Subject: Classroom robot for our rental kits

Hello,

We rent technology kits to primary schools. We need a two-wheeled robot that pupils aged six to ten plug together from large-stud toy bricks and ready-made modules, then program from a computer over Wi-Fi. It needs a camera for image recognition. We expect to order 5,000 a year.

It must fit our bricks: 16 mm grid, studs 9.4 mm wide and 4.5 mm high, layers of 9.6 mm. Pupils build it and take it apart by hand. Our four sensors must plug in; two have 3-way and two have 4-way plugs, all at 2.0 mm pitch.

Each robot goes into a tray compartment of 180 x 160 x 120 mm and should weigh no more than 400 g. On smooth floors and tables it should carry 200 g of added bricks and sensors at 0.3 m/s or more, and run for two hours. Our trolleys charge overnight through micro-USB plugs at 5 V and 0.5 A.

The robots get hard use. Children hold the wheels still, reverse at full speed, lift the robot by whatever sticks out and push it off desks 0.7 m high. Our own staff repair returned kits, so a damaged module must be replaceable without scrapping the rest. The robot must meet EN 71-1 and EN IEC 62115, and the battery must be out of reach without a tool.

We can pay 60 euros a robot ex works, with the tooling spread over three years. The maker is a toy moulding shop. Its plastics tools can have two side slides at most, and assembly is by hand at benches.

Please send us a proposal.

Regards,
Head of Purchasing

**Design reasoning**

**1. What a lesson asks of two wheels**

I take 0.36 kg for the robot and 0.2 kg for its load. The hardest regular case is a full reversal from 0.4 m/s, ramped over 1 s, which is 0.8 m/s². With rolling resistance at 5% of the weight, each wheel needs (0.56 × 0.8 + 0.05 × 0.56 × 9.81) × 0.032 / 2 = 0.012 N m.

The rough cases are held wheels, lifting by the controller and falls. They shape the shaft support, the motor protection and the stud joints.

**2. Blocks instead of one hull**

A single hull would need fewer moulds and weigh less, but one cracked wall would scrap it, and pupils would have little to build. I split the body into two motor blocks, a power block and a nose of four bricks. Two tie plates join them below and a 6 x 5-stud deck joins them above. Each block is four layers high, 38.4 mm.

**3. Motors lengthwise, wheels outside**

- **Motor:** a bought plastic gear motor, 48:1, about 30 g. On 3.7 V it is rated at 0.02 N m with a 0.04 N m peak, against the 0.012 N m needed. A metal gear motor with an encoder would spend the price on accuracy that nobody asked for.
- **Position:** upright, the motor would reach 32 + 53 + 1.5 = 86.5 mm above the floor. A 44 mm controller above it would break the 120 mm limit. Lying lengthwise, the motor fits inside the block.
- **Wheel:** 64 mm across. At 120 rpm free speed it gives π × 0.064 × 2 = 0.40 m/s. The axle is at the block's mid-height, which leaves 8.8 mm under the tie plates.

**4. Keeping a fall off the plastic shaft**

The wheel's middle overhangs the gear case by 21.5 mm. Across its flats the acetal shaft has a section modulus of about 10 mm³, with a lever of 20 mm. It yields near 60 × 10 / 20 = 30 N at the wheel.

A hood on the motor shell therefore reaches 6 mm into the wheel, about 0.4 mm clear of the hub's neck. The neck meets the hood before the shaft yields. I estimate contact at 10 to 16 N, to be tested.

**5. The third point on the floor**

A balancing robot falls over when switched off. A swivelling wheel kicks the nose sideways at each reversal. I use a 12 mm acetal ball under the nose, 80 mm ahead of the axle. Its cup has an 11.1 mm mouth, and a welded seat closes it above, so pupils can't lose the ball.

With the load on the rearmost studs, 8 mm behind the axle, the robot alone holds the nose down with 0.36 × 9.81 × 0.024 = 0.085 N m. I take the robot's centre of mass 24 mm ahead of the axle and 40 mm up, and the load's 70 mm up.

- **Ramped reversal:** 0.36 × 0.8 × 0.04 + 0.2 × 0.8 × 0.07 + 0.2 × 9.81 × 0.008 = 0.04 N m. The nose stays down.
- **Peak torque, at 4.5 m/s²:** the same sum gives 0.14 N m, and the nose lifts.

The controller's ramp is therefore essential.

**6. Two hours from one cell**

Three NiMH AA cells weigh about 81 g against 34 g for one 18500 lithium-ion cell. They would take the robot to about 407 g. Side by side they are also 43 mm wide, in a 31.8 mm block. A 65 mm long lithium cell doesn't fit the block's 62.9 mm inside length.

The 18500 gives 3.7 × 2.0 / 3 W = 2.5 h before losses. A rigid guard separates it from the board's pins.

Each motor is limited to 0.9 A. A self-resetting 70 °C cut-out on each can is there for held wheels. The power switch cuts both drives.

**7. A controller that plugs on**

The white controller holds the camera, button and lamps, with sensor sockets in its foot. Its radio isn't in the model yet. The front of its board is kept for the radio, lamps, USB and button, so the camera sits on the rear face. It looks over the foot, toward the wheel end.

The deck's rear middle has no studs. This gives bricks no hold near the controller lead or in the camera's view.

**8. Stud joints that small hands can open**

Studs are squeezed by 0.02 mm where they meet gripping tubes and wall ribs. Only six of the deck's 19 tubes grip; the other 13 guide. Such small squeezes call for moulded ABS, tuned against a gauge brick.

**9. Making it**

- **Housings, bricks and hubs:** injection-moulded ABS, with walls mostly 1.5 mm and draft of 0.7° or 1°. This takes 19 plastic moulds, spread over 15,000 robots in three years.
- **Slides:** the shaft and wire slots in the motor shells open downward, so each shell needs only one. The power shell uses the permitted two.
- **Shared tools:** one mould makes all four nose bricks in two colours. Both tie plates share one mould, and the wheels are the same left and right. The motor blocks need handed moulds, because turning one round would put its axle at the wrong end.
- **Tyres:** natural rubber, pressed in a mould.
- **Boards:** three FR4 boards.
- **Bought:** gear motors, cut-outs, cell, camera, ball, connectors, switches, lamps, grommets and 19 tapping screws of one diameter.

**10. Leads that get pulled**

Each motor's pair passes through two pinching forks and a grommet, then loops to the rear of the power block. An eight-wire ribbon runs in a low bow from the controller to the power block, and shows at most at the bottom edge of the camera's picture. Moulded grips on the outside plugs take the pull off the crimps.

**11. Assembly**

1. Solder and test the boards.
2. Lay each motor in its floor, lower the shell over it and drive three screws.
3. Put the slider, board and guard into the power shell and drive four screws. Plug in and lay the cell, then hook in and screw down the cover.
4. Put the button and boards into the controller and close it.
5. Drop in the ball, weld its seat and stack the nose.
6. Press the blocks and nose on the tie plates, then press on the deck and controller.
7. Plug the ribbon into the power block first, then into the controller. Plug in the motors.
8. Stretch on the tyres, then fit the wheels, their screws and the caps.

**12. Service**

- Blocks are meant to unplug by hand once their leads are out.
- For the cell, pull off the tie plates and remove one screw.
- For a wheel, push its cap out from behind to reach the screw.

**13. Check against the brief**

- **Tray:** met, in 180 x 160 x 120 mm. The robot is 162 mm wide, about 137 mm long with its wire loops and 105 mm high.
- **Mass:** estimated at about 360 g. This is over my 320 g budget but under 400 g; to be weighed.
- **Load of 200 g:** met by the drive, with limits on placing. The controller blocks standard bricks on the two front studs of each side. The tyres stand 3.2 mm above the deck, so beside them the first layer of bricks can't overhang the deck's sides.
- **Speed:** about 0.36 m/s loaded at 3.7 V, but under 0.3 m/s below about 3.2 V. The controller must end the run there. To be tested near the end of a charge.
- **Two hours:** 2.5 h before losses, which leaves little margin; to be tested.
- **Overnight charge:** met, at 2.0 / 0.43 = 4.7 h plus the final taper, switched off. Left on, it takes 2.0 / 0.19 = 10.5 h plus the taper, so the controller must sleep while charging.
- **Brick fit and opening by hand:** sizes met, with a 16 mm grid, studs 9.4 mm wide and 4.5 mm high, and 9.6 mm layers; forces to be tested.
- **Sensors, Wi-Fi and camera:** two 3-way and two 4-way sockets, JST PH at 2.0 mm, and the camera are provided. The buyer must confirm the plugs' make, and the radio must still be chosen and placed. Driving by camera means driving wheels first.
- **Held wheels:** the cut-out should open after about two minutes; to be tested.
- **Full-speed reversal:** met by calculation with the ramp, if the load stays over the deck. There is no tail skid if the ramp fails. This stays open until the ramp is locked against pupils' programs or a skid is added.
- **Lifting by the controller:** about 5 N hangs on eight studs, in rows of two, two and four from the front. The first four grip at 12 places with an estimated 17 N, on average 10.4 mm behind the front edge of the gripping tubes, about which the robot tips if it is held level. With its load on the rearmost places it pulls there with 0.36 × 9.81 × 0.031 + 0.2 × 9.81 × 0.063 = 0.23 N m. Two rows alone would hold only 17 × 0.0104 = 0.18 N m, and a robot that drops off can hurt a child. The third row grips at six more places, 27 mm behind that edge, and brings the hold to 0.18 + 8.5 × 0.027 = 0.41 N m. It also raises the straight pull that takes the controller off to about 17 + 8.5 = 26 N. Whether the loaded robot hangs safely and the controller still pulls off by hand is to be tested, as is lifting by the nose or a wheel.
- **Desk falls, EN 71-1 and EN IEC 62115:** to be tested.
- **Battery behind a tool:** met by the cover screw.
- **Module replacement:** met. Modules unplug or unscrew; only the castor is welded, and is replaced whole.
- **Maker's limits:** met for slides, with two at most. Assembly is by hand, but the maker must confirm an ultrasonic welder for the castor seat.
- **Price:** not costed. Parts, labour and moulds must be summed against the 60 euros before release. The plastic gear motors, shared moulds and lack of encoders serve it.

Three more weak spots stay open. Without encoders the robot can drift off a straight line; the buyer must say how far it may. The castor cup clears the floor by only 3.4 mm, to be tried on the schools' floors. The ribbon suits only this position of the controller; others need a longer one.

design.py (build123d, millimetres) builds the pieces and their assembly, and ends with product, the parts list, where each made piece names the folder of its shop programs. Its other words: bodies: what moves as one, the first standing still; joins: how the copies of a body hold; joints: a tree, each at 0 in the pose drawn; holds_by: the pair that keeps a setting, or hand, or load; stops: copies that meet at the end of a range; rolls: how it runs on the floor; cables: drawn only; order: each copy with the way it comes from, and how far; show: about six seconds of the product at work; slack: loose by nature, but captive; along: threaded on before the wire is fixed; carries: the load of its use; yearly: how many are made in a year; spec: the ratings, loads, sizes and flows of such a product; turn: leaves its place by turning; drives: what moves each axis; tools: tool points with their payload. Part 1 of 2:

FILE: design.py
"""Brick-built two-wheeled classroom robot.

Two motor blocks, a power block and a nose of stacked bricks are plugged between two tie plates and a deck.
The controller stands on the deck. The nose points to -y and rests on a ball castor.
"""

import functools
import math

from build123d import *


# Mouldings
WALL, RIB = 1.5, 1.0
DRAFT, HOUSING_DRAFT = 0.7, 1  # bricks, ribs and bosses; walls of the housings
SLOPE, HOUSING_SLOPE = math.tan(math.radians(DRAFT)), math.tan(math.radians(HOUSING_DRAFT))
PLAY, SLIP, LEAD_IN, ROOT_R = 0.2, 0.3, 0.3, 0.6  # PLAY is a gap on one side, SLIP is on both together

# Large-stud toy brick standard (Duplo size): grid, half height, stud and tube
PITCH, BRICK_GAP, BRICK_H = 16, 0.2, 9.6
STUD, STUD_H = 9.4, 4.5  # across the flats of the octagon
STUD_BORE = 6.5  # takes the tube of a small-stud brick
GRIP = 0.02  # squeeze of a stud at each tube and wall rib; as for all toy bricks, the moulds are tuned to 0.01 against a gauge brick
TUBE, TUBE_WALL, SOCKET_H = PITCH * math.sqrt(2) - STUD + 2 * GRIP, 1.0, 4.8
FREE_TUBE = 13.1  # a tube that only guides the studs and props its plate

# Tapping screws and their bosses
SCREW_D, SCREW_HEAD, SCREW_HEAD_H, SCREW_SHORT, SCREW_LONG = 2.2, 4.2, 1.8, 6.5, 8
PILOT, CLEARANCE, BOSS_D, POST_D, POST_BORE = 1.75, 2.4, 5, 7.4, 5

# Axes and levels
WHEEL_D, WHEEL_W, TRACK, AXLE_Y = 64, 27, 135, 24
AXLE_Z = WHEEL_D / 2
BLOCK_H = 4 * BRICK_H
SHAFT_H = BLOCK_H / 2
BLOCK_Z = AXLE_Z - SHAFT_H
DECK_Z = BLOCK_Z + BLOCK_H
DECK_TOP = DECK_Z + BRICK_H
CEILING, FLOOR_TOP = BLOCK_H - WALL, SOCKET_H + WALL

# A block's floor seats in a rebate of its shell, between ribs that bring its sockets in line with the shell's studs
REBATE_WALL, REBATE_R, FLOOR_INSET, FLOOR_R = 1.0, 1.6, 1.25, 1.5
CENTRING_H, CENTRING_R, CENTRING_END = 0.15, 1, 7  # the side ribs stand this far from the ends
VENT_W, VENT_PITCH = 1.2, 2.8

# Deck, tie plates and nose
DECK_GRID, TIE_GRID, NOSE_GRID = (6, 5), (6, 2), (2, 3)
TIE_H, TIE_R, TIE_Y = 4, 4, 24
NOSE_Y, NOSE_LAYERS, BRICK_EDGE = -48, 4, 0.3  # one row of the nose lies under the deck
MOUNT_STUDS = [(x, y) for x in (-8, 8) for y in (-32, -16)] + [(x, 0) for x in (-24, -8, 8, 24)]  # under the controller; the third row keeps a level robot from tipping off
DECK_GRIPS = [(-32, -24), (32, -24), (-32, 24), (32, 24), (0, -24), (0, 8)]  # only these of the deck's tubes squeeze: two on each block
LEAD_Y, LEAD_WINDOW, DECK_WINDOW = 24, (18.6, 5.3), (19.4, 6.1)

# Motor block, about the middle of its studs; outlines are x0, x1, y0, y1
MOTOR_GRID, MOTOR_BLOCK_X = (2, 5), 32
BLOCK_SIDE, BLOCK_OUT, BLOCK_END, BLOCK_EDGE = PITCH - BRICK_GAP / 2, 18, 42, 1.5
MOTOR_OUTLINE = (-BLOCK_SIDE, BLOCK_OUT, -BLOCK_END, BLOCK_END)
SIDE_RIBS, SIDE_RIB_PITCH, SIDE_RIB_L, SIDE_RIB_W, SIDE_RIB_H, SIDE_RIB_R, SIDE_RIB_TAPER = 6, 5, 74, 2.6, 0.9, 1, 30
SKIRT, CRADLE_RIB = 1.2, 1.5
SHAFT_SLOT, HOOD_ROOT, HOOD_END, HOOD_TIP_Z = 9.2, 17.3, 28, 14
MOTOR_SCREWS, MOTOR_POST_TOP = [(-8.7, -16), (-8.7, 16), (0, -35.5)], 28
CRADLE_YS, CRADLE_TOP, HORN, SADDLE_TOP, CAN_SADDLE_Y = (2, 31.5), 20, 4, 14, -20
GROMMET_X, GROMMET_Z, GROMMET_WAIST, GROMMET_D, GROMMET_LIP, GROMMET_BORE = -10.5, 11, 5, 7, 1, 2.8
FORK_YS, FORK_W, FORK_SLOT, FORK_TOP = (34.5, 37.5), 5, 1, 14  # strain relief of the motor's wires

# TT gear motor, about its shaft on the outer face of the gear case
GEAR_FACE, GEAR_W, GEAR_H, GEAR_REAR, GEAR_FRONT, GEAR_R = 14, 18.8, 22.4, 11.2, -25.8, 5
NECK_END, NECK_W, CAN_END, CAN_D, CAN_W, BUSH_D, BUSH_L = -37, 17, -53, 20, 15, 6.2, 1.5
FIX_Y, FIX_PITCH, FIX_D, NUB_Y, NUB_D, NUB_H = -20.6, 17.5, 3, -11, 4, 1.8
TAB_L, TAB_W, TAB_H = 4.5, 2.6, 5
TERMINAL_Y, TERMINAL_PITCH, TERMINAL = -50.5, 8, (2, 1.6, 0.4)
SHAFT_D, SHAFT_FLATS, SHAFT_L, SHAFT_ROUND, SHAFT_IN, SHAFT_HOLE = 5.4, 3.6, 9, 1.6, 17, 7
CUT_OUT, CUT_OUT_Y, CUT_OUT_LEADS, OVER_CAN = (2.4, 5.4, 13.5), -49, 2.6, 31  # bimetal switch on the can's outer flat; height of its leads in the block
GEAR_MID = GEAR_FACE - GEAR_W / 2

# Wheel, about its middle plane
TREADS, TREAD_H, TREAD_L, CHEVRON = 24, 1, 6, 3
CENTRE_ROW, SHOULDER_ROW, SHOULDER_R = (0.8, 6), (8, 13.3), 1.5
TYRE_WALL, BEAD_W, STRETCH = 1.5, 2, 1.1
RIM_D, RIM_W, CAP_BORE, CAP_D = 51.4, 26.4, 49.3, 48
RIM_BORE, CAP_H, SNAP_H, SNAP_Z = 49, 8, 0.42, 6.1  # the bead all round the cap's skirt
HOOKS, HOOK_ANGLE, HOOK_L, HOOK_DEPTH, HOOK_R, POCKET_W = 3, 12, 3, 5.6, 24.1, 6  # in the rim
FINS, FIN_H, SPOKES, SPOKE_W, SPOKE_HOLE, SPOKE_HOLE_R = 10, 1, 5, 1.2, 13, 15.5
HUB_D, HUB_WELL, HUB_FIT = 9, 5.2, 0.12
SHAFT_TIP = MOTOR_BLOCK_X + GEAR_FACE + SHAFT_L - TRACK / 2
HUB_END = SHAFT_TIP - SHAFT_L + SHAFT_ROUND

# Castor, about the top of its flange
CASTOR_Y, BALL_D, CUP_D, CUP_FLOOR, CUP_EDGE, FLANGE_W = NOSE_Y - PITCH / 2, 12, 17.5, 3.4, 1, 31
SOCKET_R = (BALL_D + SLIP) / 2
BALL_CENTRE = BALL_D / 2 - BLOCK_Z
SEAT_DEPTH, SEAT_BORE, SEAT_NOSE_D, SEAT_NOSE_H = 3, 13.1, 10.6, 1
WELD_H, WELD_BITE = 1.4, 0.15  # shear joint of the seat's ultrasonic weld: its height, and what melts on each side

# Power block and cell
POWER_GRID, POWER_GRID_Y = (2, 4), 8
POWER_OUTLINE = (-BLOCK_SIDE, BLOCK_SIDE, POWER_GRID_Y - POWER_GRID[1] * PITCH / 2 + BRICK_GAP / 2, BLOCK_END)
BOARD_T, BOARD_R = 1.6, 1
POWER_BOARD, POWER_BOARD_Z = (-13.6, 13.6, -21.4, 39.5), 29
POWER_BOARD_TOP = POWER_BOARD_Z + BOARD_T
BOARD_SCREWS = [(x, y) for x in (-10, 10) for y in (-18, 29.2)]
BOARD_PINS, BOARD_PIN_D, BOARD_PIN_HOLE = [(4, -18.5), (-11, 19)], 2, 2.1
CELL_D, CELL_L, CELL_X, CELL_Y, CELL_Z = 18.6, 52, -4.3, -21.6, 16.2  # 18500 cell with its protection circuit; the shell's front wall is its stop
CELL_END = CELL_Y + CELL_L
CELL_SADDLE_YS, CELL_SADDLE_W, CELL_SADDLE_TOP, CELL_PLAY = (-15, 4, 23), 16, 11, 0.4
PAD, PAD_YS, PAD_R, PAD_PLAY = (10, 12, 5), (-7, 11.5), 1, 0.5
GUARD_Z = CELL_Z + CELL_D / 2 + CELL_PLAY
GUARD_TOP, EAR_Z = GUARD_Z + SKIRT, POWER_BOARD_Z - SKIRT
GUARD, GUARD_TAIL_W, EAR_R = (*POWER_BOARD[:3], 31.7), 12.2, 2.4
GUARD_RIB_X, GUARD_RIB_YS = 3.5, (-16.5, 2.2, 22, 27.5)
STOP_XS, STOP_T, STOP_Z = (-5.3, 0), 1.4, 13
COVER_SCREW, PILLAR_D, PILLAR_BORE, PILLAR_BORE_Z = (0, 35.5), 5.4, 2.6, 16
TONGUE_XS, TONGUE_W, TILT_RELIEF, COVER_TILT = (-7, 7), 5, 0.5, 6.5
FLOOR_VENTS, FLOOR_VENT_X, REAR_VENTS, REAR_VENT_L, REAR_VENT_Z = 4, (6.8, 12.2), 4, 18, 15
CHARGE_LAMP_X, CHARGE_LAMP_Z, CHARGE_LAMP_HOLE = 10, POWER_BOARD_TOP + 1, 2.2
CELL_SOCKET_X, CELL_SOCKET_Y, CELL_LEAD_R = 10.3, 14.8, 4.3
MOTOR_SOCKET_X, MOTOR_SOCKET_MOUTH = 9.3, POWER_BOARD[3]
SWITCH_Y, SWITCH, SWITCH_TRAVEL, KNOB, KNOB_L, KNOB_Z = 32.3, (8.6, 4.4, 4.7), 2, 2, 4, 2.4
SLIDER, THUMB, SLIDER_Z = (12, 5.2, 1), (3, 4, 7.7), 33.5  # the slider's flange; its thumb piece, which stands 6 out of the wall
SLIDER_Y = SWITCH_Y + SWITCH[1] / 2 + KNOB_L + PLAY + SLIDER[2]
SWITCH_HOLES = [(-4.1, 1.5), (-2, 0.9), (0, 0.9), (2, 0.9), (4.1, 1.5)]  # x, diameter

# Controller: x across, y up from the deck, z from the back edge toward the nose
CASE_Y, CASE_W, CASE_H, CASE_D, CASE_R = -20, 67, 44, 16, 3
PANEL_W, PANEL_D, PANEL_R = 56.6, 20, 2
FOOT_W, FOOT_H, FOOT_L, FOOT_R = 63.6, 17, 22, 1
LAMP_X, LAMP_Y, LAMP_D, LAMP_L, LAMP_TIP = 30, 9, 3, 5, 16.5
BUTTON_Y, BUTTON_Z, BUTTON_D, BUTTON_PROUD, BUTTON_EDGE = 38.8, 7.5, 5.2, 1.1, 1
BUTTON_FLANGE_D, BUTTON_FLANGE_T, BUTTON_TRAVEL, BUTTON_FREE = 6.6, 0.8, 0.3, 0.3
USB_Y, USB_WINDOW = 23, (9, 3.8)
USB, USB_MOUTH, USB_CHANNEL = (5, 7.5, 2.5), 32.25, 0.65  # USB micro-B receptacle
BASE_GRID, BASE_GRID_Y, BASE_T = (4, 3), -16, 1.2  # the stud places that the controller covers
BASE_W, BASE_WING_W, BASE_FRONT_W, BASE_RIB_H = 59.4, 63, 52.8, 3
BOTTOM_OPENING, RAIL_X, RAIL_T, LUG_W, LUG_L, LUG_TAPER = 58.6, 29.4, 1.2, 5, 1.6, 8
BASE_TOP = SOCKET_H + BASE_T
CASE_SCREWS = [(x, y) for x in (-22, 22) for y in (21, 38.3)]
MAIN_BOARD, MAIN_BOARD_Z, MAIN_NOTCH = (-31.5, 31.5, 6.3, 41.9), 5.8, (30.1, 34)
MAIN_BOARD_TOP = MAIN_BOARD_Z + BOARD_T
TACT_Y, TACT, PLUNGER, PLUNGER_TIP = 37.9, (3.5, 4.7, 1.65), (2, 2.6, 1), 2.75
BUTTON_X = CASE_W / 2 - WALL - PLAY - BUTTON_FREE - BUTTON_FLANGE_T
TACT_X = BUTTON_X - PLUNGER_TIP
CAMERA_Y, CAMERA, CAMERA_H, LENS_D, LENS_H = 31, 8.5, 3, 7, 5.6
FLEX_W, FLEX_TAB, FLEX_T, FLEX_Z = 6, (12.5, 4), 0.3, 0.8
FLEX_MOUTH, FLEX_SOCKET, FLEX_DEPTH = 23, (15.2, 5.6, 2), 3
PORT_BOARD, PORT_BOARD_Z, PORT_SCREWS = (-29.4, 29.4, -17.1, 0.1), 8.3, [(-16, -9), (16, -9)]
PORT_BOARD_TOP = PORT_BOARD_Z + BOARD_T
PORTS, PORT_MOUTH = [(-25.4, 3), (-15.2, 4), (0, 8), (15.2, 4), (25.4, 3)], CASE_Y + FOOT_L - 0.3  # x, ways

# Connectors. JST PH and XH: pitch, end margin, thickness, height, offset of the pins, hole, pin
PH, XH = (2.0, 1.95, 4.5, 6.0, 0.55, 0.75, 0.5), (2.5, 2.45, 5.75, 7.0, 0.52, 0.95, 0.64)
SIDE_MOUTH, SIDE_BACK, SIDE_H = 6.25, 1.35, 4.8  # side-entry PH, from its pins
SOCKET_WALL, PLUG_NOSE, PLUG_HEAD, PLUG_PRESS, KEY = 0.55, 4.8, 2, 0.02, 1.2
PLUG_GRIP, LEAD_GRIP, GRIP_GROOVES, GRIP_GROOVE_PITCH = 12, 20, 3, 2  # moulded grips, from the socket's mouth; the long one reaches through the deck
PIN, PIN_L, LINK_PIN = 0.5, 3.2, 0.64
WIRE_D, CELL_WIRE_D, RIBBON_PITCH, WIRE_R = 1.2, 1.4, 1.27, 4  # 26 and 24 AWG
LINK_PITCH, LINK_WAYS, LINK_H, LINK_PIN_L, LINK_SETBACK, LINK_HOLE = 2.54, 8, 8.5, 6, 1.5, 1.0  # 0.1 inch header
LINK_Z = PORT_BOARD_TOP + LINK_PITCH
LINK_FACE_Y = CASE_Y - MAIN_BOARD_Z + LINK_H
LINK_ROW_Y = LINK_FACE_Y + LINK_PITCH + LINK_SETBACK + LINK_PITCH / 2
LAMP_HOLE = 0.9

UP = (Align.CENTER, Align.CENTER, Align.MIN)
DOWN = (Align.CENTER, Align.CENTER, Align.MAX)


def level(z):
    return Plane.XY.offset(z)


def across(y):
    """The upright plane at y: it sketches in x and z, and its normal is -y."""
    return Plane.XZ.offset(-y)


def inset(outline, by):
    x0, x1, y0, y1 = outline
    return x0 + by, x1 - by, y0 + by, y1 - by


def grid_outline(grid):
    x, y = ((n * PITCH - BRICK_GAP) / 2 for n in grid)
    return -x, x, -y, y


def row(count, pitch, middle=0):
    return [middle + (k - (count - 1) / 2) * pitch for k in range(count)]


def stud_places(grid, y=0):
    return [(u, v) for u in row(grid[0], PITCH) for v in row(grid[1], PITCH, y)]


def rect(x0, x1, y0, y1, r=0, mode=Mode.ADD):
    """Draws a rectangle by its edges in the open sketch."""
    with Locations(((x0 + x1) / 2, (y0 + y1) / 2)):
        if r:
            RectangleRounded(abs(x1 - x0), abs(y1 - y0), r, mode=mode)
        else:
            Rectangle(abs(x1 - x0), abs(y1 - y0), mode=mode)


def octagon(flats):
    RegularPolygon(flats / 2, 8, major_radius=False, rotation=22.5)


def pilot_holes(places, z, depth, way):
    """Cuts pilot holes with a lead-in into the open part, from z upward (way 1) or downward (-1)."""
    with Locations(*[Location((x, y, z), (90 + 90 * way, 0, 0)) for x, y in places]):
        Cone(PILOT / 2 - depth * SLOPE, PILOT / 2, depth, align=DOWN, mode=Mode.SUBTRACT)
        Cone(PILOT / 2 - LEAD_IN, PILOT / 2 + LEAD_IN, 2 * LEAD_IN, align=DOWN, mode=Mode.SUBTRACT)


@functools.cache
def stud():
    with BuildPart() as part:
        with BuildSketch():
            octagon(STUD)
        extrude(amount=STUD_H, taper=DRAFT)
        chamfer(part.edges().group_by(Axis.Z)[-1], LEAD_IN)
        Cone(STUD_BORE / 2 - STUD_H * SLOPE, STUD_BORE / 2, STUD_H, align=UP, mode=Mode.SUBTRACT)
    return part.part


def tubes(places, height, size=TUBE):
    """Adds tubes to the open part. They have their size at z = 0, and the studs' taper up to their root."""
    with BuildPart(mode=Mode.PRIVATE) as tube:
        Cone(size / 2, size / 2 + height * SLOPE, height, align=UP)
        Cone(size / 2 - TUBE_WALL, size / 2 - TUBE_WALL - height * HOUSING_SLOPE, height, align=UP, mode=Mode.SUBTRACT)
    with Locations(*places):
        add(tube.part)


def tube_places(grid, y=0):
    return stud_places((grid[0] - 1, grid[1] - 1), y)


def wall_ribs(grid, walls, z, y=0):
    """The wall ribs of a brick's underside, at their root z; they taper to their standard sizes at z = 0."""
    grow, (x0, x1, y0, y1) = z * SLOPE, walls
    xs, ys = row(grid[0], PITCH), row(grid[1], PITCH, y)
    reach, half = STUD / 2 - GRIP - grow, RIB / 2 + grow
    with BuildSketch(level(z)) as sketch:
        for v in ys:
            rect(x0, xs[0] - reach, v - half, v + half)
            rect(xs[-1] + reach, x1, v - half, v + half)
        for u in xs:
            rect(u - half, u + half, y0, ys[0] - reach)
            rect(u - half, u + half, ys[-1] + reach, y1)
    return sketch.sketch


def room(outline, height, draft):
    """The hollow of a shell that is open below."""
    with BuildPart() as part:
        with BuildSketch():
            rect(*inset(outline, WALL))
        extrude(amount=height - WALL, taper=draft)
        fillet([e for e in part.edges() if e.center().Z > 1], ROOT_R)
    return part.part


def shell_body(outline, height, edge, studs, draft=DRAFT):
    """A hollow box with chamfered edges and studs on top."""
    with BuildPart() as part:
        with BuildSketch():
            rect(*outline)
        extrude(amount=height, taper=draft)
        chamfer([e for e in part.edges() if e.center().Z > 1], edge)
        add(room(outline, height, draft), mode=Mode.SUBTRACT)
        with Locations(*[(x, y, height) for x, y in studs]):
            add(stud())
    return part.part


def rebate(outline):
    """The step in a block's rim that its floor seats in, less the eight ribs that centre the floor."""
    x0, x1, y0, y1 = inset(outline, REBATE_WALL + CENTRING_H - CENTRING_R)
    with BuildPart() as part:
        with BuildSketch():
            rect(*inset(outline, REBATE_WALL), REBATE_R)
        extrude(amount=FLOOR_TOP, taper=HOUSING_DRAFT)
        sides = [(x, y) for x in (x0, x1) for y in (y0 + CENTRING_END, y1 - CENTRING_END)]
        with Locations(*sides, *[(x, y) for x in row(2, CENTRING_END - 2 * CENTRING_R) for y in (y0, y1)]):
            Cone(CENTRING_R, CENTRING_R + FLOOR_TOP * HOUSING_SLOPE, FLOOR_TOP, align=UP, mode=Mode.SUBTRACT)
    return part.part


def floor_body(outline, grid, y=0, relief=0):
    """The floor that closes a block: a brick's underside. Its skirt stands back by relief in front."""
    edge = inset(outline, FLOOR_INSET)
    skirt = (*edge[:2], edge[2] + relief, edge[3])
    with BuildPart() as part:
        with BuildSketch(level(SOCKET_H)):
            rect(*edge, FLOOR_R)
        extrude(amount=WALL)
        with BuildSketch(level(SOCKET_H)):
            rect(*skirt, FLOOR_R)
            rect(*inset(skirt, SKIRT), ROOT_R, mode=Mode.SUBTRACT)
        extrude(amount=-SOCKET_H, taper=DRAFT)
        extrude(wall_ribs(grid, inset(skirt, SKIRT / 2), SOCKET_H, y), amount=-SOCKET_H, taper=DRAFT)
        tubes(tube_places(grid, y), SOCKET_H)
    return part.part


def lead_window(size, top):
    """The window in a roof that the lead's plug goes down through, with its lead-in."""
    with BuildPart() as part:
        with BuildSketch(level(top)) as window:
            with Locations((0, LEAD_Y)):
                RectangleRounded(*size, ROOT_R)
        extrude(amount=-WALL)
        extrude(offset(window.sketch, LEAD_IN, mode=Mode.PRIVATE), amount=-LEAD_IN, taper=45)
    return part.part


# ---------------------------------------------------------------- bricks


def make_nose_brick():
    outline, depth = grid_outline(NOSE_GRID), BRICK_H - WALL
    with BuildPart() as brick:
        add(shell_body(outline, BRICK_H, BRICK_EDGE, stud_places(NOSE_GRID)))
        extrude(wall_ribs(NOSE_GRID, inset(outline, WALL / 2), depth), amount=-depth, taper=DRAFT)
        tubes(tube_places(NOSE_GRID), depth)
    return brick.part


def make_deck():
    outline, depth = grid_outline(DECK_GRID), BRICK_H - WALL
    side_studs = [(x, y) for x, y in stud_places(DECK_GRID) if abs(x) > outline[1] - PITCH]
    with BuildPart() as deck:
        add(shell_body(outline, BRICK_H, BRICK_EDGE, side_studs + MOUNT_STUDS))
        extrude(wall_ribs(DECK_GRID, inset(outline, WALL / 2), depth), amount=-depth, taper=DRAFT)
        tubes(DECK_GRIPS, depth)
        tubes([p for p in tube_places(DECK_GRID) if p not in (*DECK_GRIPS, (0, LEAD_Y))], depth, FREE_TUBE)
        add(lead_window(DECK_WINDOW, BRICK_H), mode=Mode.SUBTRACT)
    return deck.part


def make_tie_plate():
    outline, depth = grid_outline(TIE_GRID), TIE_H - WALL
    with BuildPart() as plate:
        with BuildSketch():
            rect(*outline, TIE_R)
        extrude(amount=TIE_H, taper=DRAFT)
        with BuildSketch():  # ribbed underside
            rect(*inset(outline, WALL), TIE_R - WALL)
            Rectangle(2 * outline[1], RIB, mode=Mode.SUBTRACT)
            with GridLocations(2 * PITCH, 0, 2, 1):
                Rectangle(RIB, 2 * outline[3], mode=Mode.SUBTRACT)
        extrude(amount=depth, taper=DRAFT, mode=Mode.SUBTRACT)
        fillet(plate.edges().filter_by_position(Axis.Z, depth - PLAY, depth + PLAY), ROOT_R)
        with Locations(*[(x, y, TIE_H) for x, y in stud_places(TIE_GRID)]):
            add(stud())
    return plate.part


# ---------------------------------------------------------------- motor block


def arch(plane, at, height, width):
    """An outline that is round at the top and widens a little down to the rim."""
    foot = width / 2 + 2 * height * SLOPE
    with BuildSketch(plane) as sketch:
        with BuildLine():
            arc = ThreePointArc((at + width / 2, height), (at, height + width / 2), (at - width / 2, height))
            Polyline(arc @ 1, (at - foot, 0), (at + foot, 0), arc @ 0)
        make_face()
    return sketch.sketch


def shaft_slot():
    start = BLOCK_OUT - 2 * WALL
    with BuildPart() as part:
        extrude(arch(Plane.YZ.offset(start), AXLE_Y, SHAFT_H, SHAFT_SLOT), amount=HOOD_END - start, dir=(1, 0, 0), taper=-DRAFT)
    return part.part


def grommet_slot():
    with BuildPart() as part:
        extrude(arch(across(BLOCK_END), GROMMET_X, GROMMET_Z, GROMMET_WAIST), amount=2 * WALL, both=True)
    return part.part


def hood():
    """It reaches into the wheel over the hub's neck, and takes a hard push or a drop off the motor's acetal shaft."""
    with BuildPart() as part:
        outline = arch(Plane.YZ.offset(HOOD_ROOT), AXLE_Y, SHAFT_H, SHAFT_SLOT + 2 * WALL + SLIP)
        extrude(outline, amount=HOOD_END - HOOD_ROOT, dir=(1, 0, 0), taper=DRAFT)
        with BuildSketch(across(AXLE_Y)):
            Polygon((HOOD_ROOT, 0), (HOOD_END, 0), (HOOD_END, HOOD_TIP_Z), align=None)
        extrude(amount=SHAFT_SLOT, both=True, mode=Mode.SUBTRACT)
    return part.part


def side_rib():
    with BuildPart() as part:
        with BuildSketch():
            SlotOverall(SIDE_RIB_L, SIDE_RIB_W)
        extrude(amount=SIDE_RIB_H, taper=SIDE_RIB_TAPER)
        fillet(part.edges().group_by(Axis.Z)[-1], SIDE_RIB_R)
    return part.part


@functools.cache
def make_motor_shell_right():
    side = Plane((BLOCK_OUT, 0, 0), x_dir=(0, 1, 0), z_dir=(1, 0, HOUSING_SLOPE))
    gear_top = SHAFT_H + GEAR_H / 2
    with BuildPart() as shell:
        add(shell_body(MOTOR_OUTLINE, BLOCK_H, BLOCK_EDGE, stud_places(MOTOR_GRID), HOUSING_DRAFT))
        with Locations(side), Locations(*[(0, z) for z in row(SIDE_RIBS, SIDE_RIB_PITCH, SHAFT_H)]):
            add(side_rib())
        add(hood())
        add([rebate(MOTOR_OUTLINE), shaft_slot(), grommet_slot()], mode=Mode.SUBTRACT)
        with BuildSketch(level(CEILING)):  # ribs that hold the motor down
            for y in CRADLE_YS:
                rect(GEAR_FACE - GEAR_W, BLOCK_OUT - WALL, *row(2, SKIRT, y))
        extrude(amount=gear_top - CEILING, taper=DRAFT)
        with BuildSketch(level(CEILING)):  # screw bosses
            with Locations(*MOTOR_SCREWS):
                Circle(BOSS_D / 2)
        extrude(amount=MOTOR_POST_TOP - CEILING, taper=DRAFT)
        pilot_holes(MOTOR_SCREWS, MOTOR_POST_TOP, CEILING - MOTOR_POST_TOP, 1)
    return shell.part


def make_motor_shell_left():
    with BuildPart() as shell:
        add(make_motor_shell_right())
        mirror(about=Plane.YZ, mode=Mode.REPLACE)
    return shell.part


@functools.cache
def make_motor_floor_right():
    pocket, gear_bottom = (GEAR_W + SLIP) / 2, SHAFT_H - GEAR_H / 2
    neck_y, stop_y = AXLE_Y + GEAR_FRONT - PLAY - CRADLE_RIB / 2, AXLE_Y + GEAR_REAR + PLAY
    side_edge, rear_edge = BLOCK_OUT - FLOOR_INSET, BLOCK_END - FLOOR_INSET
    with BuildPart() as floor:
        add(floor_body(MOTOR_OUTLINE, MOTOR_GRID))
        with BuildSketch(level(FLOOR_TOP)):  # hollow posts for the screws
            with Locations(*MOTOR_SCREWS):
                Circle(POST_D / 2)
        extrude(amount=MOTOR_POST_TOP - FLOOR_TOP, taper=DRAFT)
        with BuildSketch(level(SOCKET_H)):
            with Locations(*MOTOR_SCREWS):
                Circle(POST_BORE / 2)
        extrude(amount=MOTOR_POST_TOP - WALL - SOCKET_H, taper=DRAFT, mode=Mode.SUBTRACT)
        with Locations(*[(x, y, MOTOR_POST_TOP) for x, y in MOTOR_SCREWS]):
            Hole(CLEARANCE / 2, 2 * WALL)
        with BuildSketch(level(FLOOR_TOP)):  # cradle of the gear case, whose own fixing holes stay unused
            for y in CRADLE_YS:
                rect(GEAR_MID - pocket - HORN, BLOCK_OUT - WALL - 2 * PLAY, *row(2, CRADLE_RIB, y))
        extrude(amount=CRADLE_TOP - FLOOR_TOP, taper=DRAFT)
        for y in CRADLE_YS:
            with BuildSketch(across(y)):
                side = [(pocket, gear_bottom), (pocket + (CRADLE_TOP - gear_bottom) * SLOPE, CRADLE_TOP - 1), (pocket + 2 * LEAD_IN, CRADLE_TOP)]
                Polygon(*[(GEAR_MID + x, z) for x, z in side], *[(GEAR_MID - x, z) for x, z in side[::-1]], align=None)
            extrude(amount=CRADLE_RIB, both=True, mode=Mode.SUBTRACT)
        with BuildSketch(level(FLOOR_TOP)):  # saddles of the neck and the can, and the end stop
            for y in (neck_y, CAN_SADDLE_Y):
                rect(*row(2, GEAR_W, GEAR_MID), *row(2, CRADLE_RIB, y))
            rect(*row(2, CRADLE_RIB, GEAR_MID), stop_y, stop_y + TAB_L)
        extrude(amount=SADDLE_TOP - FLOOR_TOP, taper=DRAFT)
        for y, d in ((neck_y, GEAR_H), (CAN_SADDLE_Y, CAN_D)):
            with BuildSketch(across(y)):
                with Locations((GEAR_MID, SHAFT_H)):
                    Circle((d + SLIP) / 2)
            extrude(amount=CRADLE_RIB, both=True, mode=Mode.SUBTRACT)
        with BuildSketch(level(FLOOR_TOP)):  # forks that pinch the motor's wires
            for y in FORK_YS:
                rect(*row(2, FORK_W, GROMMET_X), *row(2, CRADLE_RIB, y))
        extrude(amount=FORK_TOP - FLOOR_TOP, taper=DRAFT)
        for y in FORK_YS:
            with BuildSketch(across(y)):
                half, foot = FORK_SLOT / 2, GROMMET_Z - WIRE_D - PLAY / 2
                side = [(half, foot), (half + (FORK_TOP - foot) * SLOPE, FORK_TOP - ROOT_R), (half + LEAD_IN, FORK_TOP)]
                Polygon(*[(GROMMET_X + x, z) for x, z in side], *[(GROMMET_X - x, z) for x, z in side[::-1]], align=None)
            extrude(amount=CRADLE_RIB, both=True, mode=Mode.SUBTRACT)
        for rise in (SHAFT_H - SHAFT_SLOT / 3 - SOCKET_H, -SOCKET_H):  # tongue that closes the shaft's slot
            with BuildSketch(level(SOCKET_H)):
                rect(side_edge - SKIRT / 2, BLOCK_OUT - PLAY / 2, *row(2, SHAFT_SLOT - SLIP, AXLE_Y))
            extrude(amount=rise, taper=DRAFT)
        for rise in (GROMMET_Z - GROMMET_WAIST / 3 - SOCKET_H, -SOCKET_H):  # tongue under the grommet
            with BuildSketch(level(SOCKET_H)):
                rect(*row(2, GROMMET_WAIST - SLIP, GROMMET_X), rear_edge - SKIRT / 2, BLOCK_END - PLAY / 2)
            extrude(amount=rise, taper=DRAFT)
        with Locations((BLOCK_OUT, AXLE_Y, SHAFT_H)):
            Cylinder(SHAFT_SLOT / 2, 3 * WALL, rotation=(0, 90, 0), mode=Mode.SUBTRACT)
        with Locations((GROMMET_X, BLOCK_END, GROMMET_Z)):
            Cylinder(GROMMET_WAIST / 2, 3 * WALL, rotation=(90, 0, 0), mode=Mode.SUBTRACT)
    return floor.part


def make_motor_floor_left():
    with BuildPart() as floor:
        add(make_motor_floor_right())
        mirror(about=Plane.YZ, mode=Mode.REPLACE)
    return floor.part


def make_gear_case():
    with BuildPart() as case:
        with BuildSketch(Plane.YZ) as profile:
            rect(GEAR_FRONT, GEAR_REAR, *row(2, GEAR_H))
            fillet(profile.vertices().group_by(Axis.X)[-1], GEAR_R)
            with Locations(*[(FIX_Y, z) for z in row(2, FIX_PITCH)]):
                Circle(FIX_D / 2, mode=Mode.SUBTRACT)
        extrude(amount=-GEAR_W)
        with BuildSketch(across(GEAR_FRONT)):
            with Locations((-GEAR_W / 2, 0)):
                Circle(GEAR_H / 2 - PLAY / 4)
                Rectangle(NECK_W, GEAR_H, mode=Mode.INTERSECT)
        extrude(amount=GEAR_FRONT - NECK_END)
        with BuildSketch(Plane.YZ.offset(-GEAR_W / 2)):
            rect(GEAR_REAR, GEAR_REAR + TAB_L, *row(2, TAB_H))
            with Locations((GEAR_REAR + TAB_L / 2, 0)):
                Circle(CLEARANCE / 2, mode=Mode.SUBTRACT)
        extrude(amount=TAB_W / 2, both=True)
        with BuildSketch(Plane.YZ):
            with Locations((NUB_Y, 0)):
                Circle(NUB_D / 2)
        extrude(amount=NUB_H)
        with BuildSketch(Plane.YZ):
            Circle(SHAFT_D / 2 + PLAY / 4)
        extrude(amount=-SHAFT_IN - PLAY / 2, mode=Mode.SUBTRACT)
    return case.part


def make_motor_can():
    with BuildPart() as can:
        with BuildSketch(across(NECK_END)):
            with Locations((-GEAR_W / 2, 0)):
                Circle(CAN_D / 2)
                Rectangle(CAN_W, CAN_D, mode=Mode.INTERSECT)
        extrude(amount=NECK_END - CAN_END)
        with BuildSketch(across(CAN_END)):
            with Locations((-GEAR_W / 2, 0)):
                Circle(BUSH_D / 2)
        extrude(amount=BUSH_L)
        with Locations(*[(-(GEAR_W + CAN_W + TERMINAL[0]) / 2, TERMINAL_Y, z) for z in row(2, TERMINAL_PITCH)]):
            Box(*TERMINAL)
    return can.part


def make_motor_shaft():
    with BuildPart() as shaft:
        with BuildSketch(Plane.YZ.offset(-SHAFT_IN)):
            Circle(SHAFT_D / 2)
        extrude(amount=SHAFT_IN + SHAFT_ROUND)
        with BuildSketch(Plane.YZ.offset(SHAFT_ROUND)):
            Circle(SHAFT_D / 2)
            Rectangle(SHAFT_FLATS, SHAFT_D, mode=Mode.INTERSECT)
        extrude(amount=SHAFT_L - SHAFT_ROUND)
        with Locations(Plane.YZ.offset(SHAFT_L)):
            Hole(PILOT / 2, SHAFT_HOLE)
    return shaft.part


def make_cut_out():
    with BuildPart() as cut_out:
        Box(*CUT_OUT, align=(Align.MIN, Align.CENTER, Align.CENTER))
        fillet(cut_out.edges().filter_by(Axis.Z), ROOT_R)
    return cut_out.part


def make_grommet():
    groove = WALL + PLAY
    with BuildPart() as grommet:
        Cylinder(GROMMET_D / 2, groove + 2 * GROMMET_LIP)
        fillet(grommet.edges().filter_by(GeomType.CIRCLE), GROMMET_LIP / 2)
        with BuildSketch():
            Circle(GROMMET_D)
            Circle(GROMMET_WAIST / 2, mode=Mode.SUBTRACT)
        extrude(amount=groove / 2, both=True, mode=Mode.SUBTRACT)
        Cylinder(GROMMET_BORE / 2, GROMMET_D, mode=Mode.SUBTRACT)
    return grommet.part


# ---------------------------------------------------------------- wheel


def tread_blocks():
    """One pitch of the tread: a chevron between two staggered shoulder blocks."""
    (c0, c1), step = CENTRE_ROW, math.pi * WHEEL_D / TREADS
    with BuildPart() as blocks:
        with BuildSketch(Plane.YZ.offset(WHEEL_D / 2 - TREAD_H - TYRE_WALL / 2)):
            for side in (-1, 1):
                corners = [(CHEVRON / 2 - TREAD_L / 2, c0), (CHEVRON / 2 + TREAD_L / 2, c0), (TREAD_L / 2 - CHEVRON / 2, c1), (-TREAD_L / 2 - CHEVRON / 2, c1)]
                Polygon(*[(u, side * v) for u, v in corners][::side], align=None)
        extrude(amount=2 * TYRE_WALL)
        for side, shift in ((-1, -0.1 * step), (1, 0.4 * step)):
            turned = Plane.YZ.rotated((0, 0, math.degrees(2 * shift / WHEEL_D)))
            with BuildSketch(turned.offset(WHEEL_D / 2 - TREAD_H - TYRE_WALL / 2)):
                rect(*row(2, TREAD_L), *(side * v for v in SHOULDER_ROW))
            extrude(amount=2 * TYRE_WALL)
        with BuildSketch(Plane.XZ) as crown:
            rect(0, WHEEL_D / 2, *row(2, WHEEL_W))
            fillet(crown.vertices().group_by(Axis.X)[-1], SHOULDER_R)
        revolve(axis=Axis.Z, mode=Mode.INTERSECT)
    return blocks.part


def make_tyre():
    root, bore = WHEEL_D / 2 - TREAD_H, (RIM_D - STRETCH) / 2
    with BuildPart() as tyre:
        with BuildSketch(Plane.XZ) as section:
            rect(bore, root, *row(2, WHEEL_W))
            fillet(section.vertices(), ROOT_R)
            rect(bore - TYRE_WALL, root - TYRE_WALL, *row(2, WHEEL_W - 2 * BEAD_W), 1, mode=Mode.SUBTRACT)
        revolve(axis=Axis.Z)
        with PolarLocations(0, TREADS):
            add(tread_blocks())
    return tyre.part


def hook_pockets():
    """They run from under the rim's hooks out through the web to the hub's inner end."""
    floor = CAP_BORE / 2 - HOOK_DEPTH * SLOPE
    with BuildPart() as pockets:
        with BuildSketch(level(RIM_W / 2 - HOOK_DEPTH)):
            with PolarLocations(floor, HOOKS, 180 / HOOKS):
                Rectangle(RIM_D / 4, POCKET_W)
            Circle(floor + PLAY / 4, mode=Mode.INTERSECT)
            Circle(floor - RIB, mode=Mode.SUBTRACT)
        extrude(amount=HOOK_DEPTH - RIM_W - PLAY, taper=-DRAFT)
    return pockets.part


def make_hub():
    half, rim, bore, seat = RIM_W / 2, RIM_D / 2, RIM_BORE / 2, CAP_BORE / 2
    lean, hook_z = half * SLOPE, half - HOOK_DEPTH
    with BuildPart() as hub:
        with BuildSketch(Plane.XZ) as section:
            Polygon(
                (HUB_WELL / 2, WALL / 2), (HUB_WELL / 2 - 2 * lean, SHAFT_TIP + WALL), (CLEARANCE / 2, SHAFT_TIP + WALL),
                (CLEARANCE / 2, HUB_END), (HUB_D / 2 - 2 * lean, HUB_END), (HUB_D / 2, -WALL / 2),
                (bore - lean, -WALL / 2), (bore, -half), (rim, -half), (rim + lean, 0), (rim, half),
                (seat, half), (seat - lean, WALL / 2), align=None)
            fillet([v for v in section.vertices() if 0 < abs(v.Y) < WALL], ROOT_R)
        revolve(axis=Axis.Z)
        with BuildSketch() as fins:  # they keep the tyre's beads apart
            with PolarLocations(rim, FINS):
                Rectangle(2 * FIN_H, CRADLE_RIB)
        extrude(amount=WHEEL_W / 2 - BEAD_W, taper=DRAFT)
        extrude(fins.sketch, amount=BEAD_W - WHEEL_W / 2, taper=DRAFT)
        with BuildSketch():  # spokes, and holes through which the cap is pushed out
            with PolarLocations((HUB_WELL / 2 + rim) / 2, SPOKES):
                Rectangle(rim - HUB_WELL / 2 - 2 * RIB, SPOKE_W)
        extrude(amount=-half / 2, taper=DRAFT)
        with PolarLocations(SPOKE_HOLE_R, SPOKES, 180 / SPOKES):
            Cylinder(SPOKE_HOLE / 2, WALL, mode=Mode.SUBTRACT)
        with BuildSketch():  # ribs that the cap's skirt stops on
            with PolarLocations(seat - RIB / 2, SPOKES):
                Rectangle(2 * RIB, SPOKE_W)
        extrude(amount=half - CAP_H, taper=DRAFT)
        for k in range(HOOKS):  # they catch the cap's bead however it is turned
            with BuildSketch(Plane.XZ.rotated((0, 0, (k + 0.5) * 360 / HOOKS - HOOK_ANGLE / 2))):
                Polygon((HOOK_R, hook_z), (seat + LEAD_IN, hook_z), (seat + LEAD_IN, hook_z + HOOK_L + RIB), (HOOK_R + PLAY / 4, hook_z + RIB), align=None)
            revolve(axis=Axis.Z, revolution_arc=HOOK_ANGLE)
        add(hook_pockets(), mode=Mode.SUBTRACT)
        with BuildSketch(level(HUB_END)):  # the screw draws the TT gear motor's flatted shaft tight in this tapered bore
            Circle((SHAFT_D + HUB_FIT) / 2)
            Rectangle(HUB_D, SHAFT_FLATS + HUB_FIT, mode=Mode.INTERSECT)
        extrude(amount=SHAFT_TIP - HUB_END, taper=DRAFT, mode=Mode.SUBTRACT)
        chamfer(hub.faces().sort_by(Axis.Z)[0].inner_wires()[0].edges(), LEAD_IN)
    return hub.part


def make_wheel_cap():
    """Its face lies at z = 0 and its skirt points to +z."""
    face, lean = CAP_D / 2, CAP_H * SLOPE
    waist, bore = face + SNAP_Z * SLOPE, face - SKIRT
    bead = [(waist, SNAP_Z - SNAP_H), (waist + SNAP_H, SNAP_Z)]  # ramped both ways, so that the cap can be pushed out to reach the screw
    with BuildPart() as cap:
        with BuildSketch(Plane.XZ) as section:
            Polygon((0, 0), (face, 0), *bead, (face - lean, CAP_H), (bore + lean / 2, CAP_H), (bore - lean / 2, SKIRT), (0, SKIRT), align=None)
            fillet(section.vertices().group_by(Axis.Y)[1].sort_by(Axis.X)[-1], ROOT_R)
        revolve(axis=Axis.Z)
    return cap.part


# ---------------------------------------------------------------- castor


def make_castor_holder():
    bottom = CUP_FLOOR - BLOCK_Z
    with BuildPart() as holder:
        with BuildSketch():
            RectangleRounded(FLANGE_W, FLANGE_W, 1)
        extrude(amount=-WALL)
        with BuildSketch(level(-WALL)):
            Circle(CUP_D / 2)
        extrude(amount=bottom + WALL, taper=DRAFT)
        fillet(holder.edges().group_by(Axis.Z)[0], CUP_EDGE)
        with Locations(*stud_places((2, 2))):
            add(stud())
        mouth, bore, step = math.sqrt(SOCKET_R**2 - (bottom - BALL_CENTRE) ** 2), SEAT_BORE / 2, WELD_H - SEAT_DEPTH
        weld = [(bore - WELD_BITE, -SEAT_DEPTH), (bore - WELD_BITE + WELD_H * HOUSING_SLOPE, step), (bore + PLAY / 8, step + WELD_BITE)]
        with BuildSketch(Plane.XZ):  # the ball drops in from above and can't pass the mouth
            with BuildLine():
                lip = RadiusArc((mouth, bottom), (SOCKET_R, BALL_CENTRE), -SOCKET_R)
                Polyline(lip @ 1, (SOCKET_R + PLAY / 4, -SEAT_DEPTH), *weld, (bore + PLAY / 4, 0), (0, 0), (0, bottom), lip @ 0)
            make_face()
        revolve(axis=Axis.Z, mode=Mode.SUBTRACT)
    return holder.part


def make_castor_seat():
    """It is welded into the holder over the ball, and shuts the castor for good."""
    with BuildPart() as seat:
        Cylinder(SEAT_BORE / 2, SEAT_DEPTH, align=DOWN)
        Cylinder(SEAT_NOSE_D / 2, SEAT_NOSE_H, align=UP)
        chamfer(seat.edges().group_by(Axis.Z)[-1], LEAD_IN)
        with Locations((0, 0, BALL_CENTRE)):
            Sphere(SOCKET_R, mode=Mode.SUBTRACT)
    return seat.part


def make_ball():
    with BuildPart() as ball:
        Sphere(BALL_D / 2)
    return ball.part


# ---------------------------------------------------------------- power block


def socket_width(ways, series=PH):
    return (ways - 1) * series[0] + 2 * series[1]


def make_power_shell():
    pin_root = BOARD_PIN_D / 2 + (CEILING - POWER_BOARD_TOP) * SLOPE
    with BuildPart() as shell:
        add(shell_body(POWER_OUTLINE, BLOCK_H, BLOCK_EDGE, stud_places(POWER_GRID, POWER_GRID_Y), HOUSING_DRAFT))
        add([rebate(POWER_OUTLINE), lead_window(LEAD_WINDOW, BLOCK_H)], mode=Mode.SUBTRACT)
        with BuildSketch(level(CEILING)):  # bosses for the board and the guard
            with Locations(*BOARD_SCREWS):
                Circle(BOSS_D / 2)
        extrude(amount=POWER_BOARD_TOP - CEILING, taper=DRAFT)
        pilot_holes(BOARD_SCREWS, POWER_BOARD_TOP, CEILING - POWER_BOARD_TOP, 1)
        with BuildSketch(level(CEILING)):  # pins that locate them both
            with Locations(*BOARD_PINS):
                Circle(pin_root)
        extrude(amount=GUARD_Z - CEILING, taper=DRAFT)
        chamfer(shell.edges().filter_by_position(Axis.Z, GUARD_Z - PLAY, GUARD_Z + PLAY), LEAD_IN)
        with BuildSketch(across(BLOCK_END)):  # windows for the motor plugs, the slider and the charge lamps, and vents
            with Locations(*[(x, POWER_BOARD_Z - SIDE_H / 2) for x in row(2, 2 * MOTOR_SOCKET_X)]):
                Rectangle(socket_width(2) + 2 * SLIP, PH[2] + 2 * SLIP)
            with Locations((0, SLIDER_Z)):
                Rectangle(THUMB[0] + SWITCH_TRAVEL + 2 * SLIP, THUMB[1] + 2 * PLAY)
            with Locations(*[(x, CHARGE_LAMP_Z) for x in row(2, 2 * CHARGE_LAMP_X)]):
                Circle(CHARGE_LAMP_HOLE / 2)
            with Locations(*[(0, z) for z in row(REAR_VENTS, VENT_PITCH, REAR_VENT_Z)]):
                SlotOverall(REAR_VENT_L, VENT_W)
        extrude(amount=2 * WALL, mode=Mode.SUBTRACT)
        with BuildSketch(across(POWER_OUTLINE[2])):  # windows for the cover's tongues
            for x in TONGUE_XS:
                rect(*row(2, TONGUE_W + 2 * PLAY, x), SOCKET_H - PLAY / 4, FLOOR_TOP + SLIP)
        extrude(amount=-2 * WALL, mode=Mode.SUBTRACT)
    return shell.part


def make_battery_cover():
    """A service cover: two tongues hook into the shell in front, it seats in the rebate all round, and a screw holds its rear."""
    front = POWER_OUTLINE[2]
    with BuildPart() as cover:
        add(floor_body(POWER_OUTLINE, POWER_GRID, POWER_GRID_Y, TILT_RELIEF))
        with BuildSketch(level(SOCKET_H)):  # tongues
            for x in TONGUE_XS:
                rect(*row(2, TONGUE_W, x), front + PLAY, front + 2 * FLOOR_INSET, ROOT_R)
        extrude(amount=WALL)
        with BuildSketch(level(FLOOR_TOP)):  # saddles
            for y in CELL_SADDLE_YS:
                rect(*row(2, CELL_SADDLE_W + 2 * RIB, CELL_X), *row(2, SKIRT, y))
        extrude(amount=CELL_SADDLE_TOP - FLOOR_TOP, taper=DRAFT)
        with BuildSketch(across(CELL_Y)):
            with Locations((CELL_X, CELL_Z)):
                Circle(CELL_D / 2)
        extrude(amount=-CELL_L, mode=Mode.SUBTRACT)
        with BuildSketch(level(FLOOR_TOP)):  # vents, which open between the tie plates, and the screw's hole
            with Locations(*[(sum(FLOOR_VENT_X) / 2, y) for y in row(FLOOR_VENTS, VENT_PITCH)]):
                SlotOverall(FLOOR_VENT_X[1] - FLOOR_VENT_X[0], VENT_W)
            with Locations(COVER_SCREW):
                Circle(CLEARANCE / 2)
        extrude(amount=-WALL, mode=Mode.SUBTRACT)
    return cover.part


def corners(r):
    """Draws, in the open sketch, the corner beyond each board screw, from r inside it to 3 r outside."""
    for x, y in BOARD_SCREWS:
        u, v = math.copysign(1, x), math.copysign(1, y)
        rect(x - u * r, x + u * 3 * r, y - v * r, y + v * 3 * r, r)


def ear_pockets():
    """They sink the screws' heads into the guard, out of the cell's reach."""
    with BuildPart() as part:
        with BuildSketch(level(GUARD_Z)):
            corners(EAR_R)
        extrude(amount=EAR_Z - GUARD_Z)
    return part.part


def make_cell_guard():
    """A rigid roof between the cell and the board's pins. It carries the cell's rear stop and the pillar for the cover's screw."""
    stop_y, tail_end = CELL_END + CELL_PLAY, POWER_BOARD[3]
    with BuildPart() as guard:
        with BuildSketch(level(GUARD_Z)):
            rect(*GUARD, BOARD_R)
            rect(*row(2, GUARD_TAIL_W), 0, tail_end, ROOT_R)
            with Locations(*[(CELL_X, y) for y in PAD_YS]):
                RectangleRounded(PAD[0] + 2 * PAD_PLAY, PAD[1] + 2 * PAD_PLAY, PAD_R, mode=Mode.SUBTRACT)
            rect(CELL_SOCKET_X - XH[2] / 2 - PAD_PLAY, BLOCK_SIDE, *row(2, socket_width(3, XH) + 2 * PAD_PLAY, CELL_SOCKET_Y), PAD_R, mode=Mode.SUBTRACT)
            with Locations(*BOARD_PINS):
                Circle(BOARD_PIN_HOLE / 2, mode=Mode.SUBTRACT)
        extrude(amount=SKIRT)
        with BuildSketch(level(GUARD_TOP)):  # ears for the screws, and ribs that bear on the board on both sides of its pins
            corners(EAR_R + RIB)
            for y in GUARD_RIB_YS:
                rect(*inset(GUARD, RIB)[:2], *row(2, SKIRT, y))
            rect(*row(2, SKIRT, GUARD_RIB_X), GUARD_RIB_YS[0], GUARD_RIB_YS[2])
            rect(*GUARD, BOARD_R, mode=Mode.INTERSECT)
        extrude(amount=POWER_BOARD_Z - GUARD_TOP)
        add(ear_pockets(), mode=Mode.SUBTRACT)
        with Locations(*[(x, y, POWER_BOARD_Z) for x, y in BOARD_SCREWS]):
            Hole(CLEARANCE / 2, SKIRT)
        with BuildSketch(level(GUARD_Z)):  # the cell's rear stop, on two buttresses
            rect(*STOP_XS, stop_y, stop_y + STOP_T)
            for x in STOP_XS:
                rect(*row(2, STOP_T, x), stop_y, tail_end)
        extrude(amount=STOP_Z - GUARD_Z, taper=DRAFT)
        with BuildSketch(level(GUARD_Z)):  # pillar, cored from above
            with Locations(COVER_SCREW):
                Circle(PILLAR_D / 2)
        extrude(amount=FLOOR_TOP - GUARD_Z, taper=DRAFT)
        with BuildSketch(level(GUARD_TOP)):
            with Locations(COVER_SCREW):
                Circle(PILLAR_BORE / 2)
        extrude(amount=PILLAR_BORE_Z - GUARD_TOP, taper=DRAFT, mode=Mode.SUBTRACT)
        pilot_holes([COVER_SCREW], FLOOR_TOP, SCREW_LONG, 1)
    return guard.part


def make_switch_slider():
    """Its flange lies behind the wall at z = 0, its thumb piece points to +z, and its fork takes the switch's knob."""
    slot, half = KNOB / 2 + PLAY / 4, THUMB[1] / 2
    prong = [(slot, LEAD_IN - half), (slot + LEAD_IN, -half), (slot + WALL, -half), (slot + WALL, half), (slot + LEAD_IN, half), (slot, half - LEAD_IN)]
    with BuildPart() as slider:
        with BuildSketch():
            RectangleRounded(*SLIDER[:2], ROOT_R)
        extrude(amount=-SLIDER[2])
        with BuildSketch():
            Rectangle(*THUMB[:2])
        extrude(amount=THUMB[2], taper=DRAFT)
        fillet([e for e in slider.edges() if e.center().Z > 1], ROOT_R)
        with BuildSketch(level(-SLIDER[2])):
            Polygon(*prong, align=None)
            Polygon(*[(-x, y) for x, y in prong[::-1]], align=None)
        extrude(amount=-KNOB_L, taper=DRAFT)
    return slider.part


def make_cell():
    with BuildPart() as cell:
        Cylinder(CELL_D / 2, CELL_L, align=UP)
        fillet(cell.edges().filter_by(GeomType.CIRCLE), ROOT_R)
    return cell.part


def make_cell_pad():
    with BuildPart() as pad:
        with BuildSketch():
            RectangleRounded(*PAD[:2], PAD_R)
        extrude(amount=PAD[2])
    return pad.part


# ---------------------------------------------------------------- controller


def case_form(wall):
    """The front shell's outer form, or the room that walls of that thickness leave in it."""
    side, panel = CASE_W / 2 - wall, PANEL_W / 2 - wall
    half = [(side, 0), (side - CASE_D * HOUSING_SLOPE, CASE_D - wall), (panel, CASE_D - wall), (panel - (PANEL_D - CASE_D) * HOUSING_SLOPE, PANEL_D - wall)]
    with BuildPart() as form:
        with BuildSketch(Plane.XZ) as plan:
            Polygon(*half, *[(-x, z) for x, z in half[::-1]], align=None)
            fillet(plan.vertices().group_by(Axis.Y)[-1], PANEL_R - wall)
            fillet([v for v in plan.vertices() if abs(v.X) > PANEL_W / 2 and v.Y > 1], CASE_R - wall)
        extrude(amount=-CASE_H)
        with BuildSketch():
            rect(-CASE_W, CASE_W, wall, CASE_H - wall)
        extrude(amount=PANEL_D + 1, taper=HOUSING_DRAFT, mode=Mode.INTERSECT)
    return form.part


def front_opening():
    """The opening in the front shell's bottom. It clears four studs across, with the facets of the outer two."""
    stud_x, stud_depth = row(BASE_GRID[0], PITCH)[-1], CASE_Y - row(BASE_GRID[1], PITCH, BASE_GRID_Y)[0]
    facet = stud_x + stud_depth + (STUD / 2 + PLAY) * math.sqrt(2)
    side, panel = BOTTOM_OPENING / 2 - PLAY, BASE_FRONT_W / 2 + PLAY / 2
    half = [(side + PLAY, 0), (side, facet - side), (panel, facet - panel), (panel - PLAY / 4, PANEL_D - WALL - PLAY)]
    with BuildPart() as part:
        with BuildSketch(across(-WALL)):
            Polygon(*half, *[(-x, z) for x, z in half[::-1]], align=None)
        extrude(amount=-WALL - SOCKET_H + PLAY / 2)
    return part.part

def foot_opening():
    """The opening in the foot's bottom, and the notches in its end for the third row of studs."""
    with BuildPart() as part:
        with BuildSketch():
            rect(*row(2, BOTTOM_OPENING), -WALL, 2 * WALL)
        extrude(amount=FOOT_L - PLAY, taper=DRAFT)
        with BuildSketch(level(FOOT_L - WALL)):
            for x in row(BASE_GRID[0], PITCH):
                rect(*row(2, STUD + 2 * PLAY, x), -WALL, SOCKET_H - PLAY / 2)
        extrude(amount=2 * WALL)
    return part.part


def ledge_relief():
    """The front shell's bottom stops short of its rim, to let the back in."""
    with BuildPart() as part:
        with BuildSketch():
            rect(*row(2, CASE_W - 2 * WALL - PLAY / 2), -WALL, 2 * WALL)
        extrude(amount=WALL + PLAY / 2)
    return part.part


def usb_channel():
    with BuildPart() as part:
        with BuildSketch():
            rect(CASE_W / 2 - 2 * WALL, CASE_W / 2 - WALL + USB_CHANNEL, *row(2, USB_WINDOW[0] + 2 * PLAY, USB_Y))
        extrude(amount=MAIN_BOARD_TOP + USB_WINDOW[1], taper=DRAFT)
    return part.part


def make_controller_front():
    inner_face, root = PANEL_D - WALL, CASE_D - WALL + PLAY
    with BuildPart() as front:
        add(case_form(0))
        add([case_form(WALL), front_opening(), ledge_relief(), usb_channel()], mode=Mode.SUBTRACT)
        for foot, end in ((SOCKET_H - PLAY / 4 - RAIL_T, WALL + PLAY), (BASE_TOP + PLAY / 4, MAIN_BOARD_TOP + PLAY)):  # rails under and over the base
            with BuildSketch(level(root)):
                for side in (-1, 1):
                    rect(side * RAIL_X, side * (CASE_W / 2 - RAIL_T), foot, foot + RAIL_T)
            extrude(amount=end - root, taper=DRAFT)
        with BuildSketch(level(inner_face)):  # screw bosses
            with Locations(*CASE_SCREWS):
                Circle(BOSS_D / 2)
        extrude(amount=MAIN_BOARD_TOP - inner_face, taper=DRAFT)
        pilot_holes(CASE_SCREWS, MAIN_BOARD_TOP, inner_face - MAIN_BOARD_TOP - WALL, 1)
        with BuildSketch(level(CASE_D)):
            with Locations(*[(x, LAMP_Y) for x in row(2, 2 * LAMP_X)]):
                Circle((LAMP_D + PLAY) / 2)
        extrude(amount=-2 * WALL, mode=Mode.SUBTRACT)
        with BuildSketch(Plane.YZ.offset(CASE_W / 2)):
            with Locations((BUTTON_Y, BUTTON_Z)):
                Circle(BUTTON_D / 2 + PLAY)
            with Locations((USB_Y, MAIN_BOARD_TOP + USB[2] / 2)):
                RectangleRounded(*USB_WINDOW, 1)
        extrude(amount=-2 * WALL, mode=Mode.SUBTRACT)
    return front.part


def foot_form(wall):
    """The foot's outer form, or the room that walls of that thickness leave in it."""
    with BuildPart() as form:
        with BuildSketch():
            rect(*inset((*row(2, FOOT_W), 0, FOOT_H), wall))
        extrude(amount=WALL + FOOT_L - wall, taper=HOUSING_DRAFT)
    return form.part


def make_controller_back():
    """Its inner face lies at z = 0 and its foot points to +z."""
    post_end, inner_face = WALL - MAIN_BOARD_Z, FOOT_L
    with BuildPart() as back:
        add(foot_form(0))
        fillet([e for e in back.edges() if e.center().Z > FOOT_L and e.center().Y > 1], FOOT_R)
        with BuildSketch():  # the plate lies sunk in the front shell
            rect(*row(2, FOOT_W), FOOT_H / 2, CASE_H - WALL - PLAY)
            rect(-FOOT_W / 2 - USB_CHANNEL, 0, *row(2, USB_WINDOW[0], USB_Y))
        extrude(amount=WALL)
        add([foot_form(WALL), foot_opening()], mode=Mode.SUBTRACT)
        with BuildSketch(level(inner_face)):  # lugs between the studs that take the base's rear edge
            for x in row(BASE_GRID[0] - 1, PITCH):
                for foot in (SOCKET_H - WALL, BASE_TOP):
                    rect(*row(2, LUG_W, x), foot, foot + WALL)
        extrude(amount=-LUG_L, taper=LUG_TAPER)
        with BuildSketch():  # screw posts
            with Locations(*CASE_SCREWS):
                Circle(POST_D / 2)
        extrude(amount=post_end, taper=DRAFT)
        with BuildSketch(level(WALL)):
            with Locations(*CASE_SCREWS):
                Circle(POST_BORE / 2)
        extrude(amount=post_end, taper=DRAFT, mode=Mode.SUBTRACT)
        with Locations(*[(x, y, post_end) for x, y in CASE_SCREWS]):
            Cylinder(CLEARANCE / 2, 2 * WALL, align=UP, mode=Mode.SUBTRACT)
        with Locations((0, CAMERA_Y, WALL)):
            CounterSinkHole(LENS_D / 2 + PLAY, LENS_D / 2 + PLAY + 2 * LEAD_IN, 2 * WALL, 90)
        with BuildSketch(level(inner_face)):
            for x, ways in PORTS:
                with Locations((x, PORT_BOARD_TOP + SIDE_H / 2)):
                    Rectangle(socket_width(ways) + 2 * PLAY, SIDE_H + 2 * PLAY)
        extrude(amount=WALL, mode=Mode.SUBTRACT)
    return back.part


def make_controller_base():
    """A brick's underside of 4 x 3 places, which goes on any studded plate."""
    shoulder_y, front_y = CASE_Y - CASE_D + WALL + PLAY, CASE_Y - PANEL_D + WALL + PLAY
    places, pilot = tube_places(BASE_GRID, BASE_GRID_Y), SCREW_SHORT - BOARD_T + 0.5
    with BuildPart() as base:
        with BuildSketch(level(SOCKET_H)):
            rect(*row(2, BASE_W), shoulder_y, CASE_Y + FOOT_L - WALL - PLAY, 1)
            rect(*row(2, BASE_WING_W), shoulder_y, CASE_Y - WALL - PLAY, WALL)
            rect(*row(2, BASE_FRONT_W), front_y, CASE_Y, 1)
        extrude(amount=BASE_T)
        with BuildSketch(level(SOCKET_H)):  # ribs from tube to tube and out to the rails
            for y in row(BASE_GRID[1] - 1, PITCH, BASE_GRID_Y):
                rect(*row(2, BOTTOM_OPENING - 2 * PLAY), *row(2, RIB, y))
            with Locations(*places):
                Circle((TUBE - TUBE_WALL) / 2, mode=Mode.SUBTRACT)
        extrude(amount=-BASE_RIB_H)
        tubes(places, SOCKET_H)
        with BuildSketch(level(SOCKET_H)) as bosses:
            with Locations(*PORT_SCREWS):
                Circle(BOSS_D / 2)
        extrude(amount=PORT_BOARD_Z - SOCKET_H, taper=DRAFT)
        extrude(bosses.sketch, amount=PORT_BOARD_Z - pilot - RIB - SOCKET_H, taper=DRAFT)
        pilot_holes(PORT_SCREWS, PORT_BOARD_Z, pilot, -1)
    return base.part
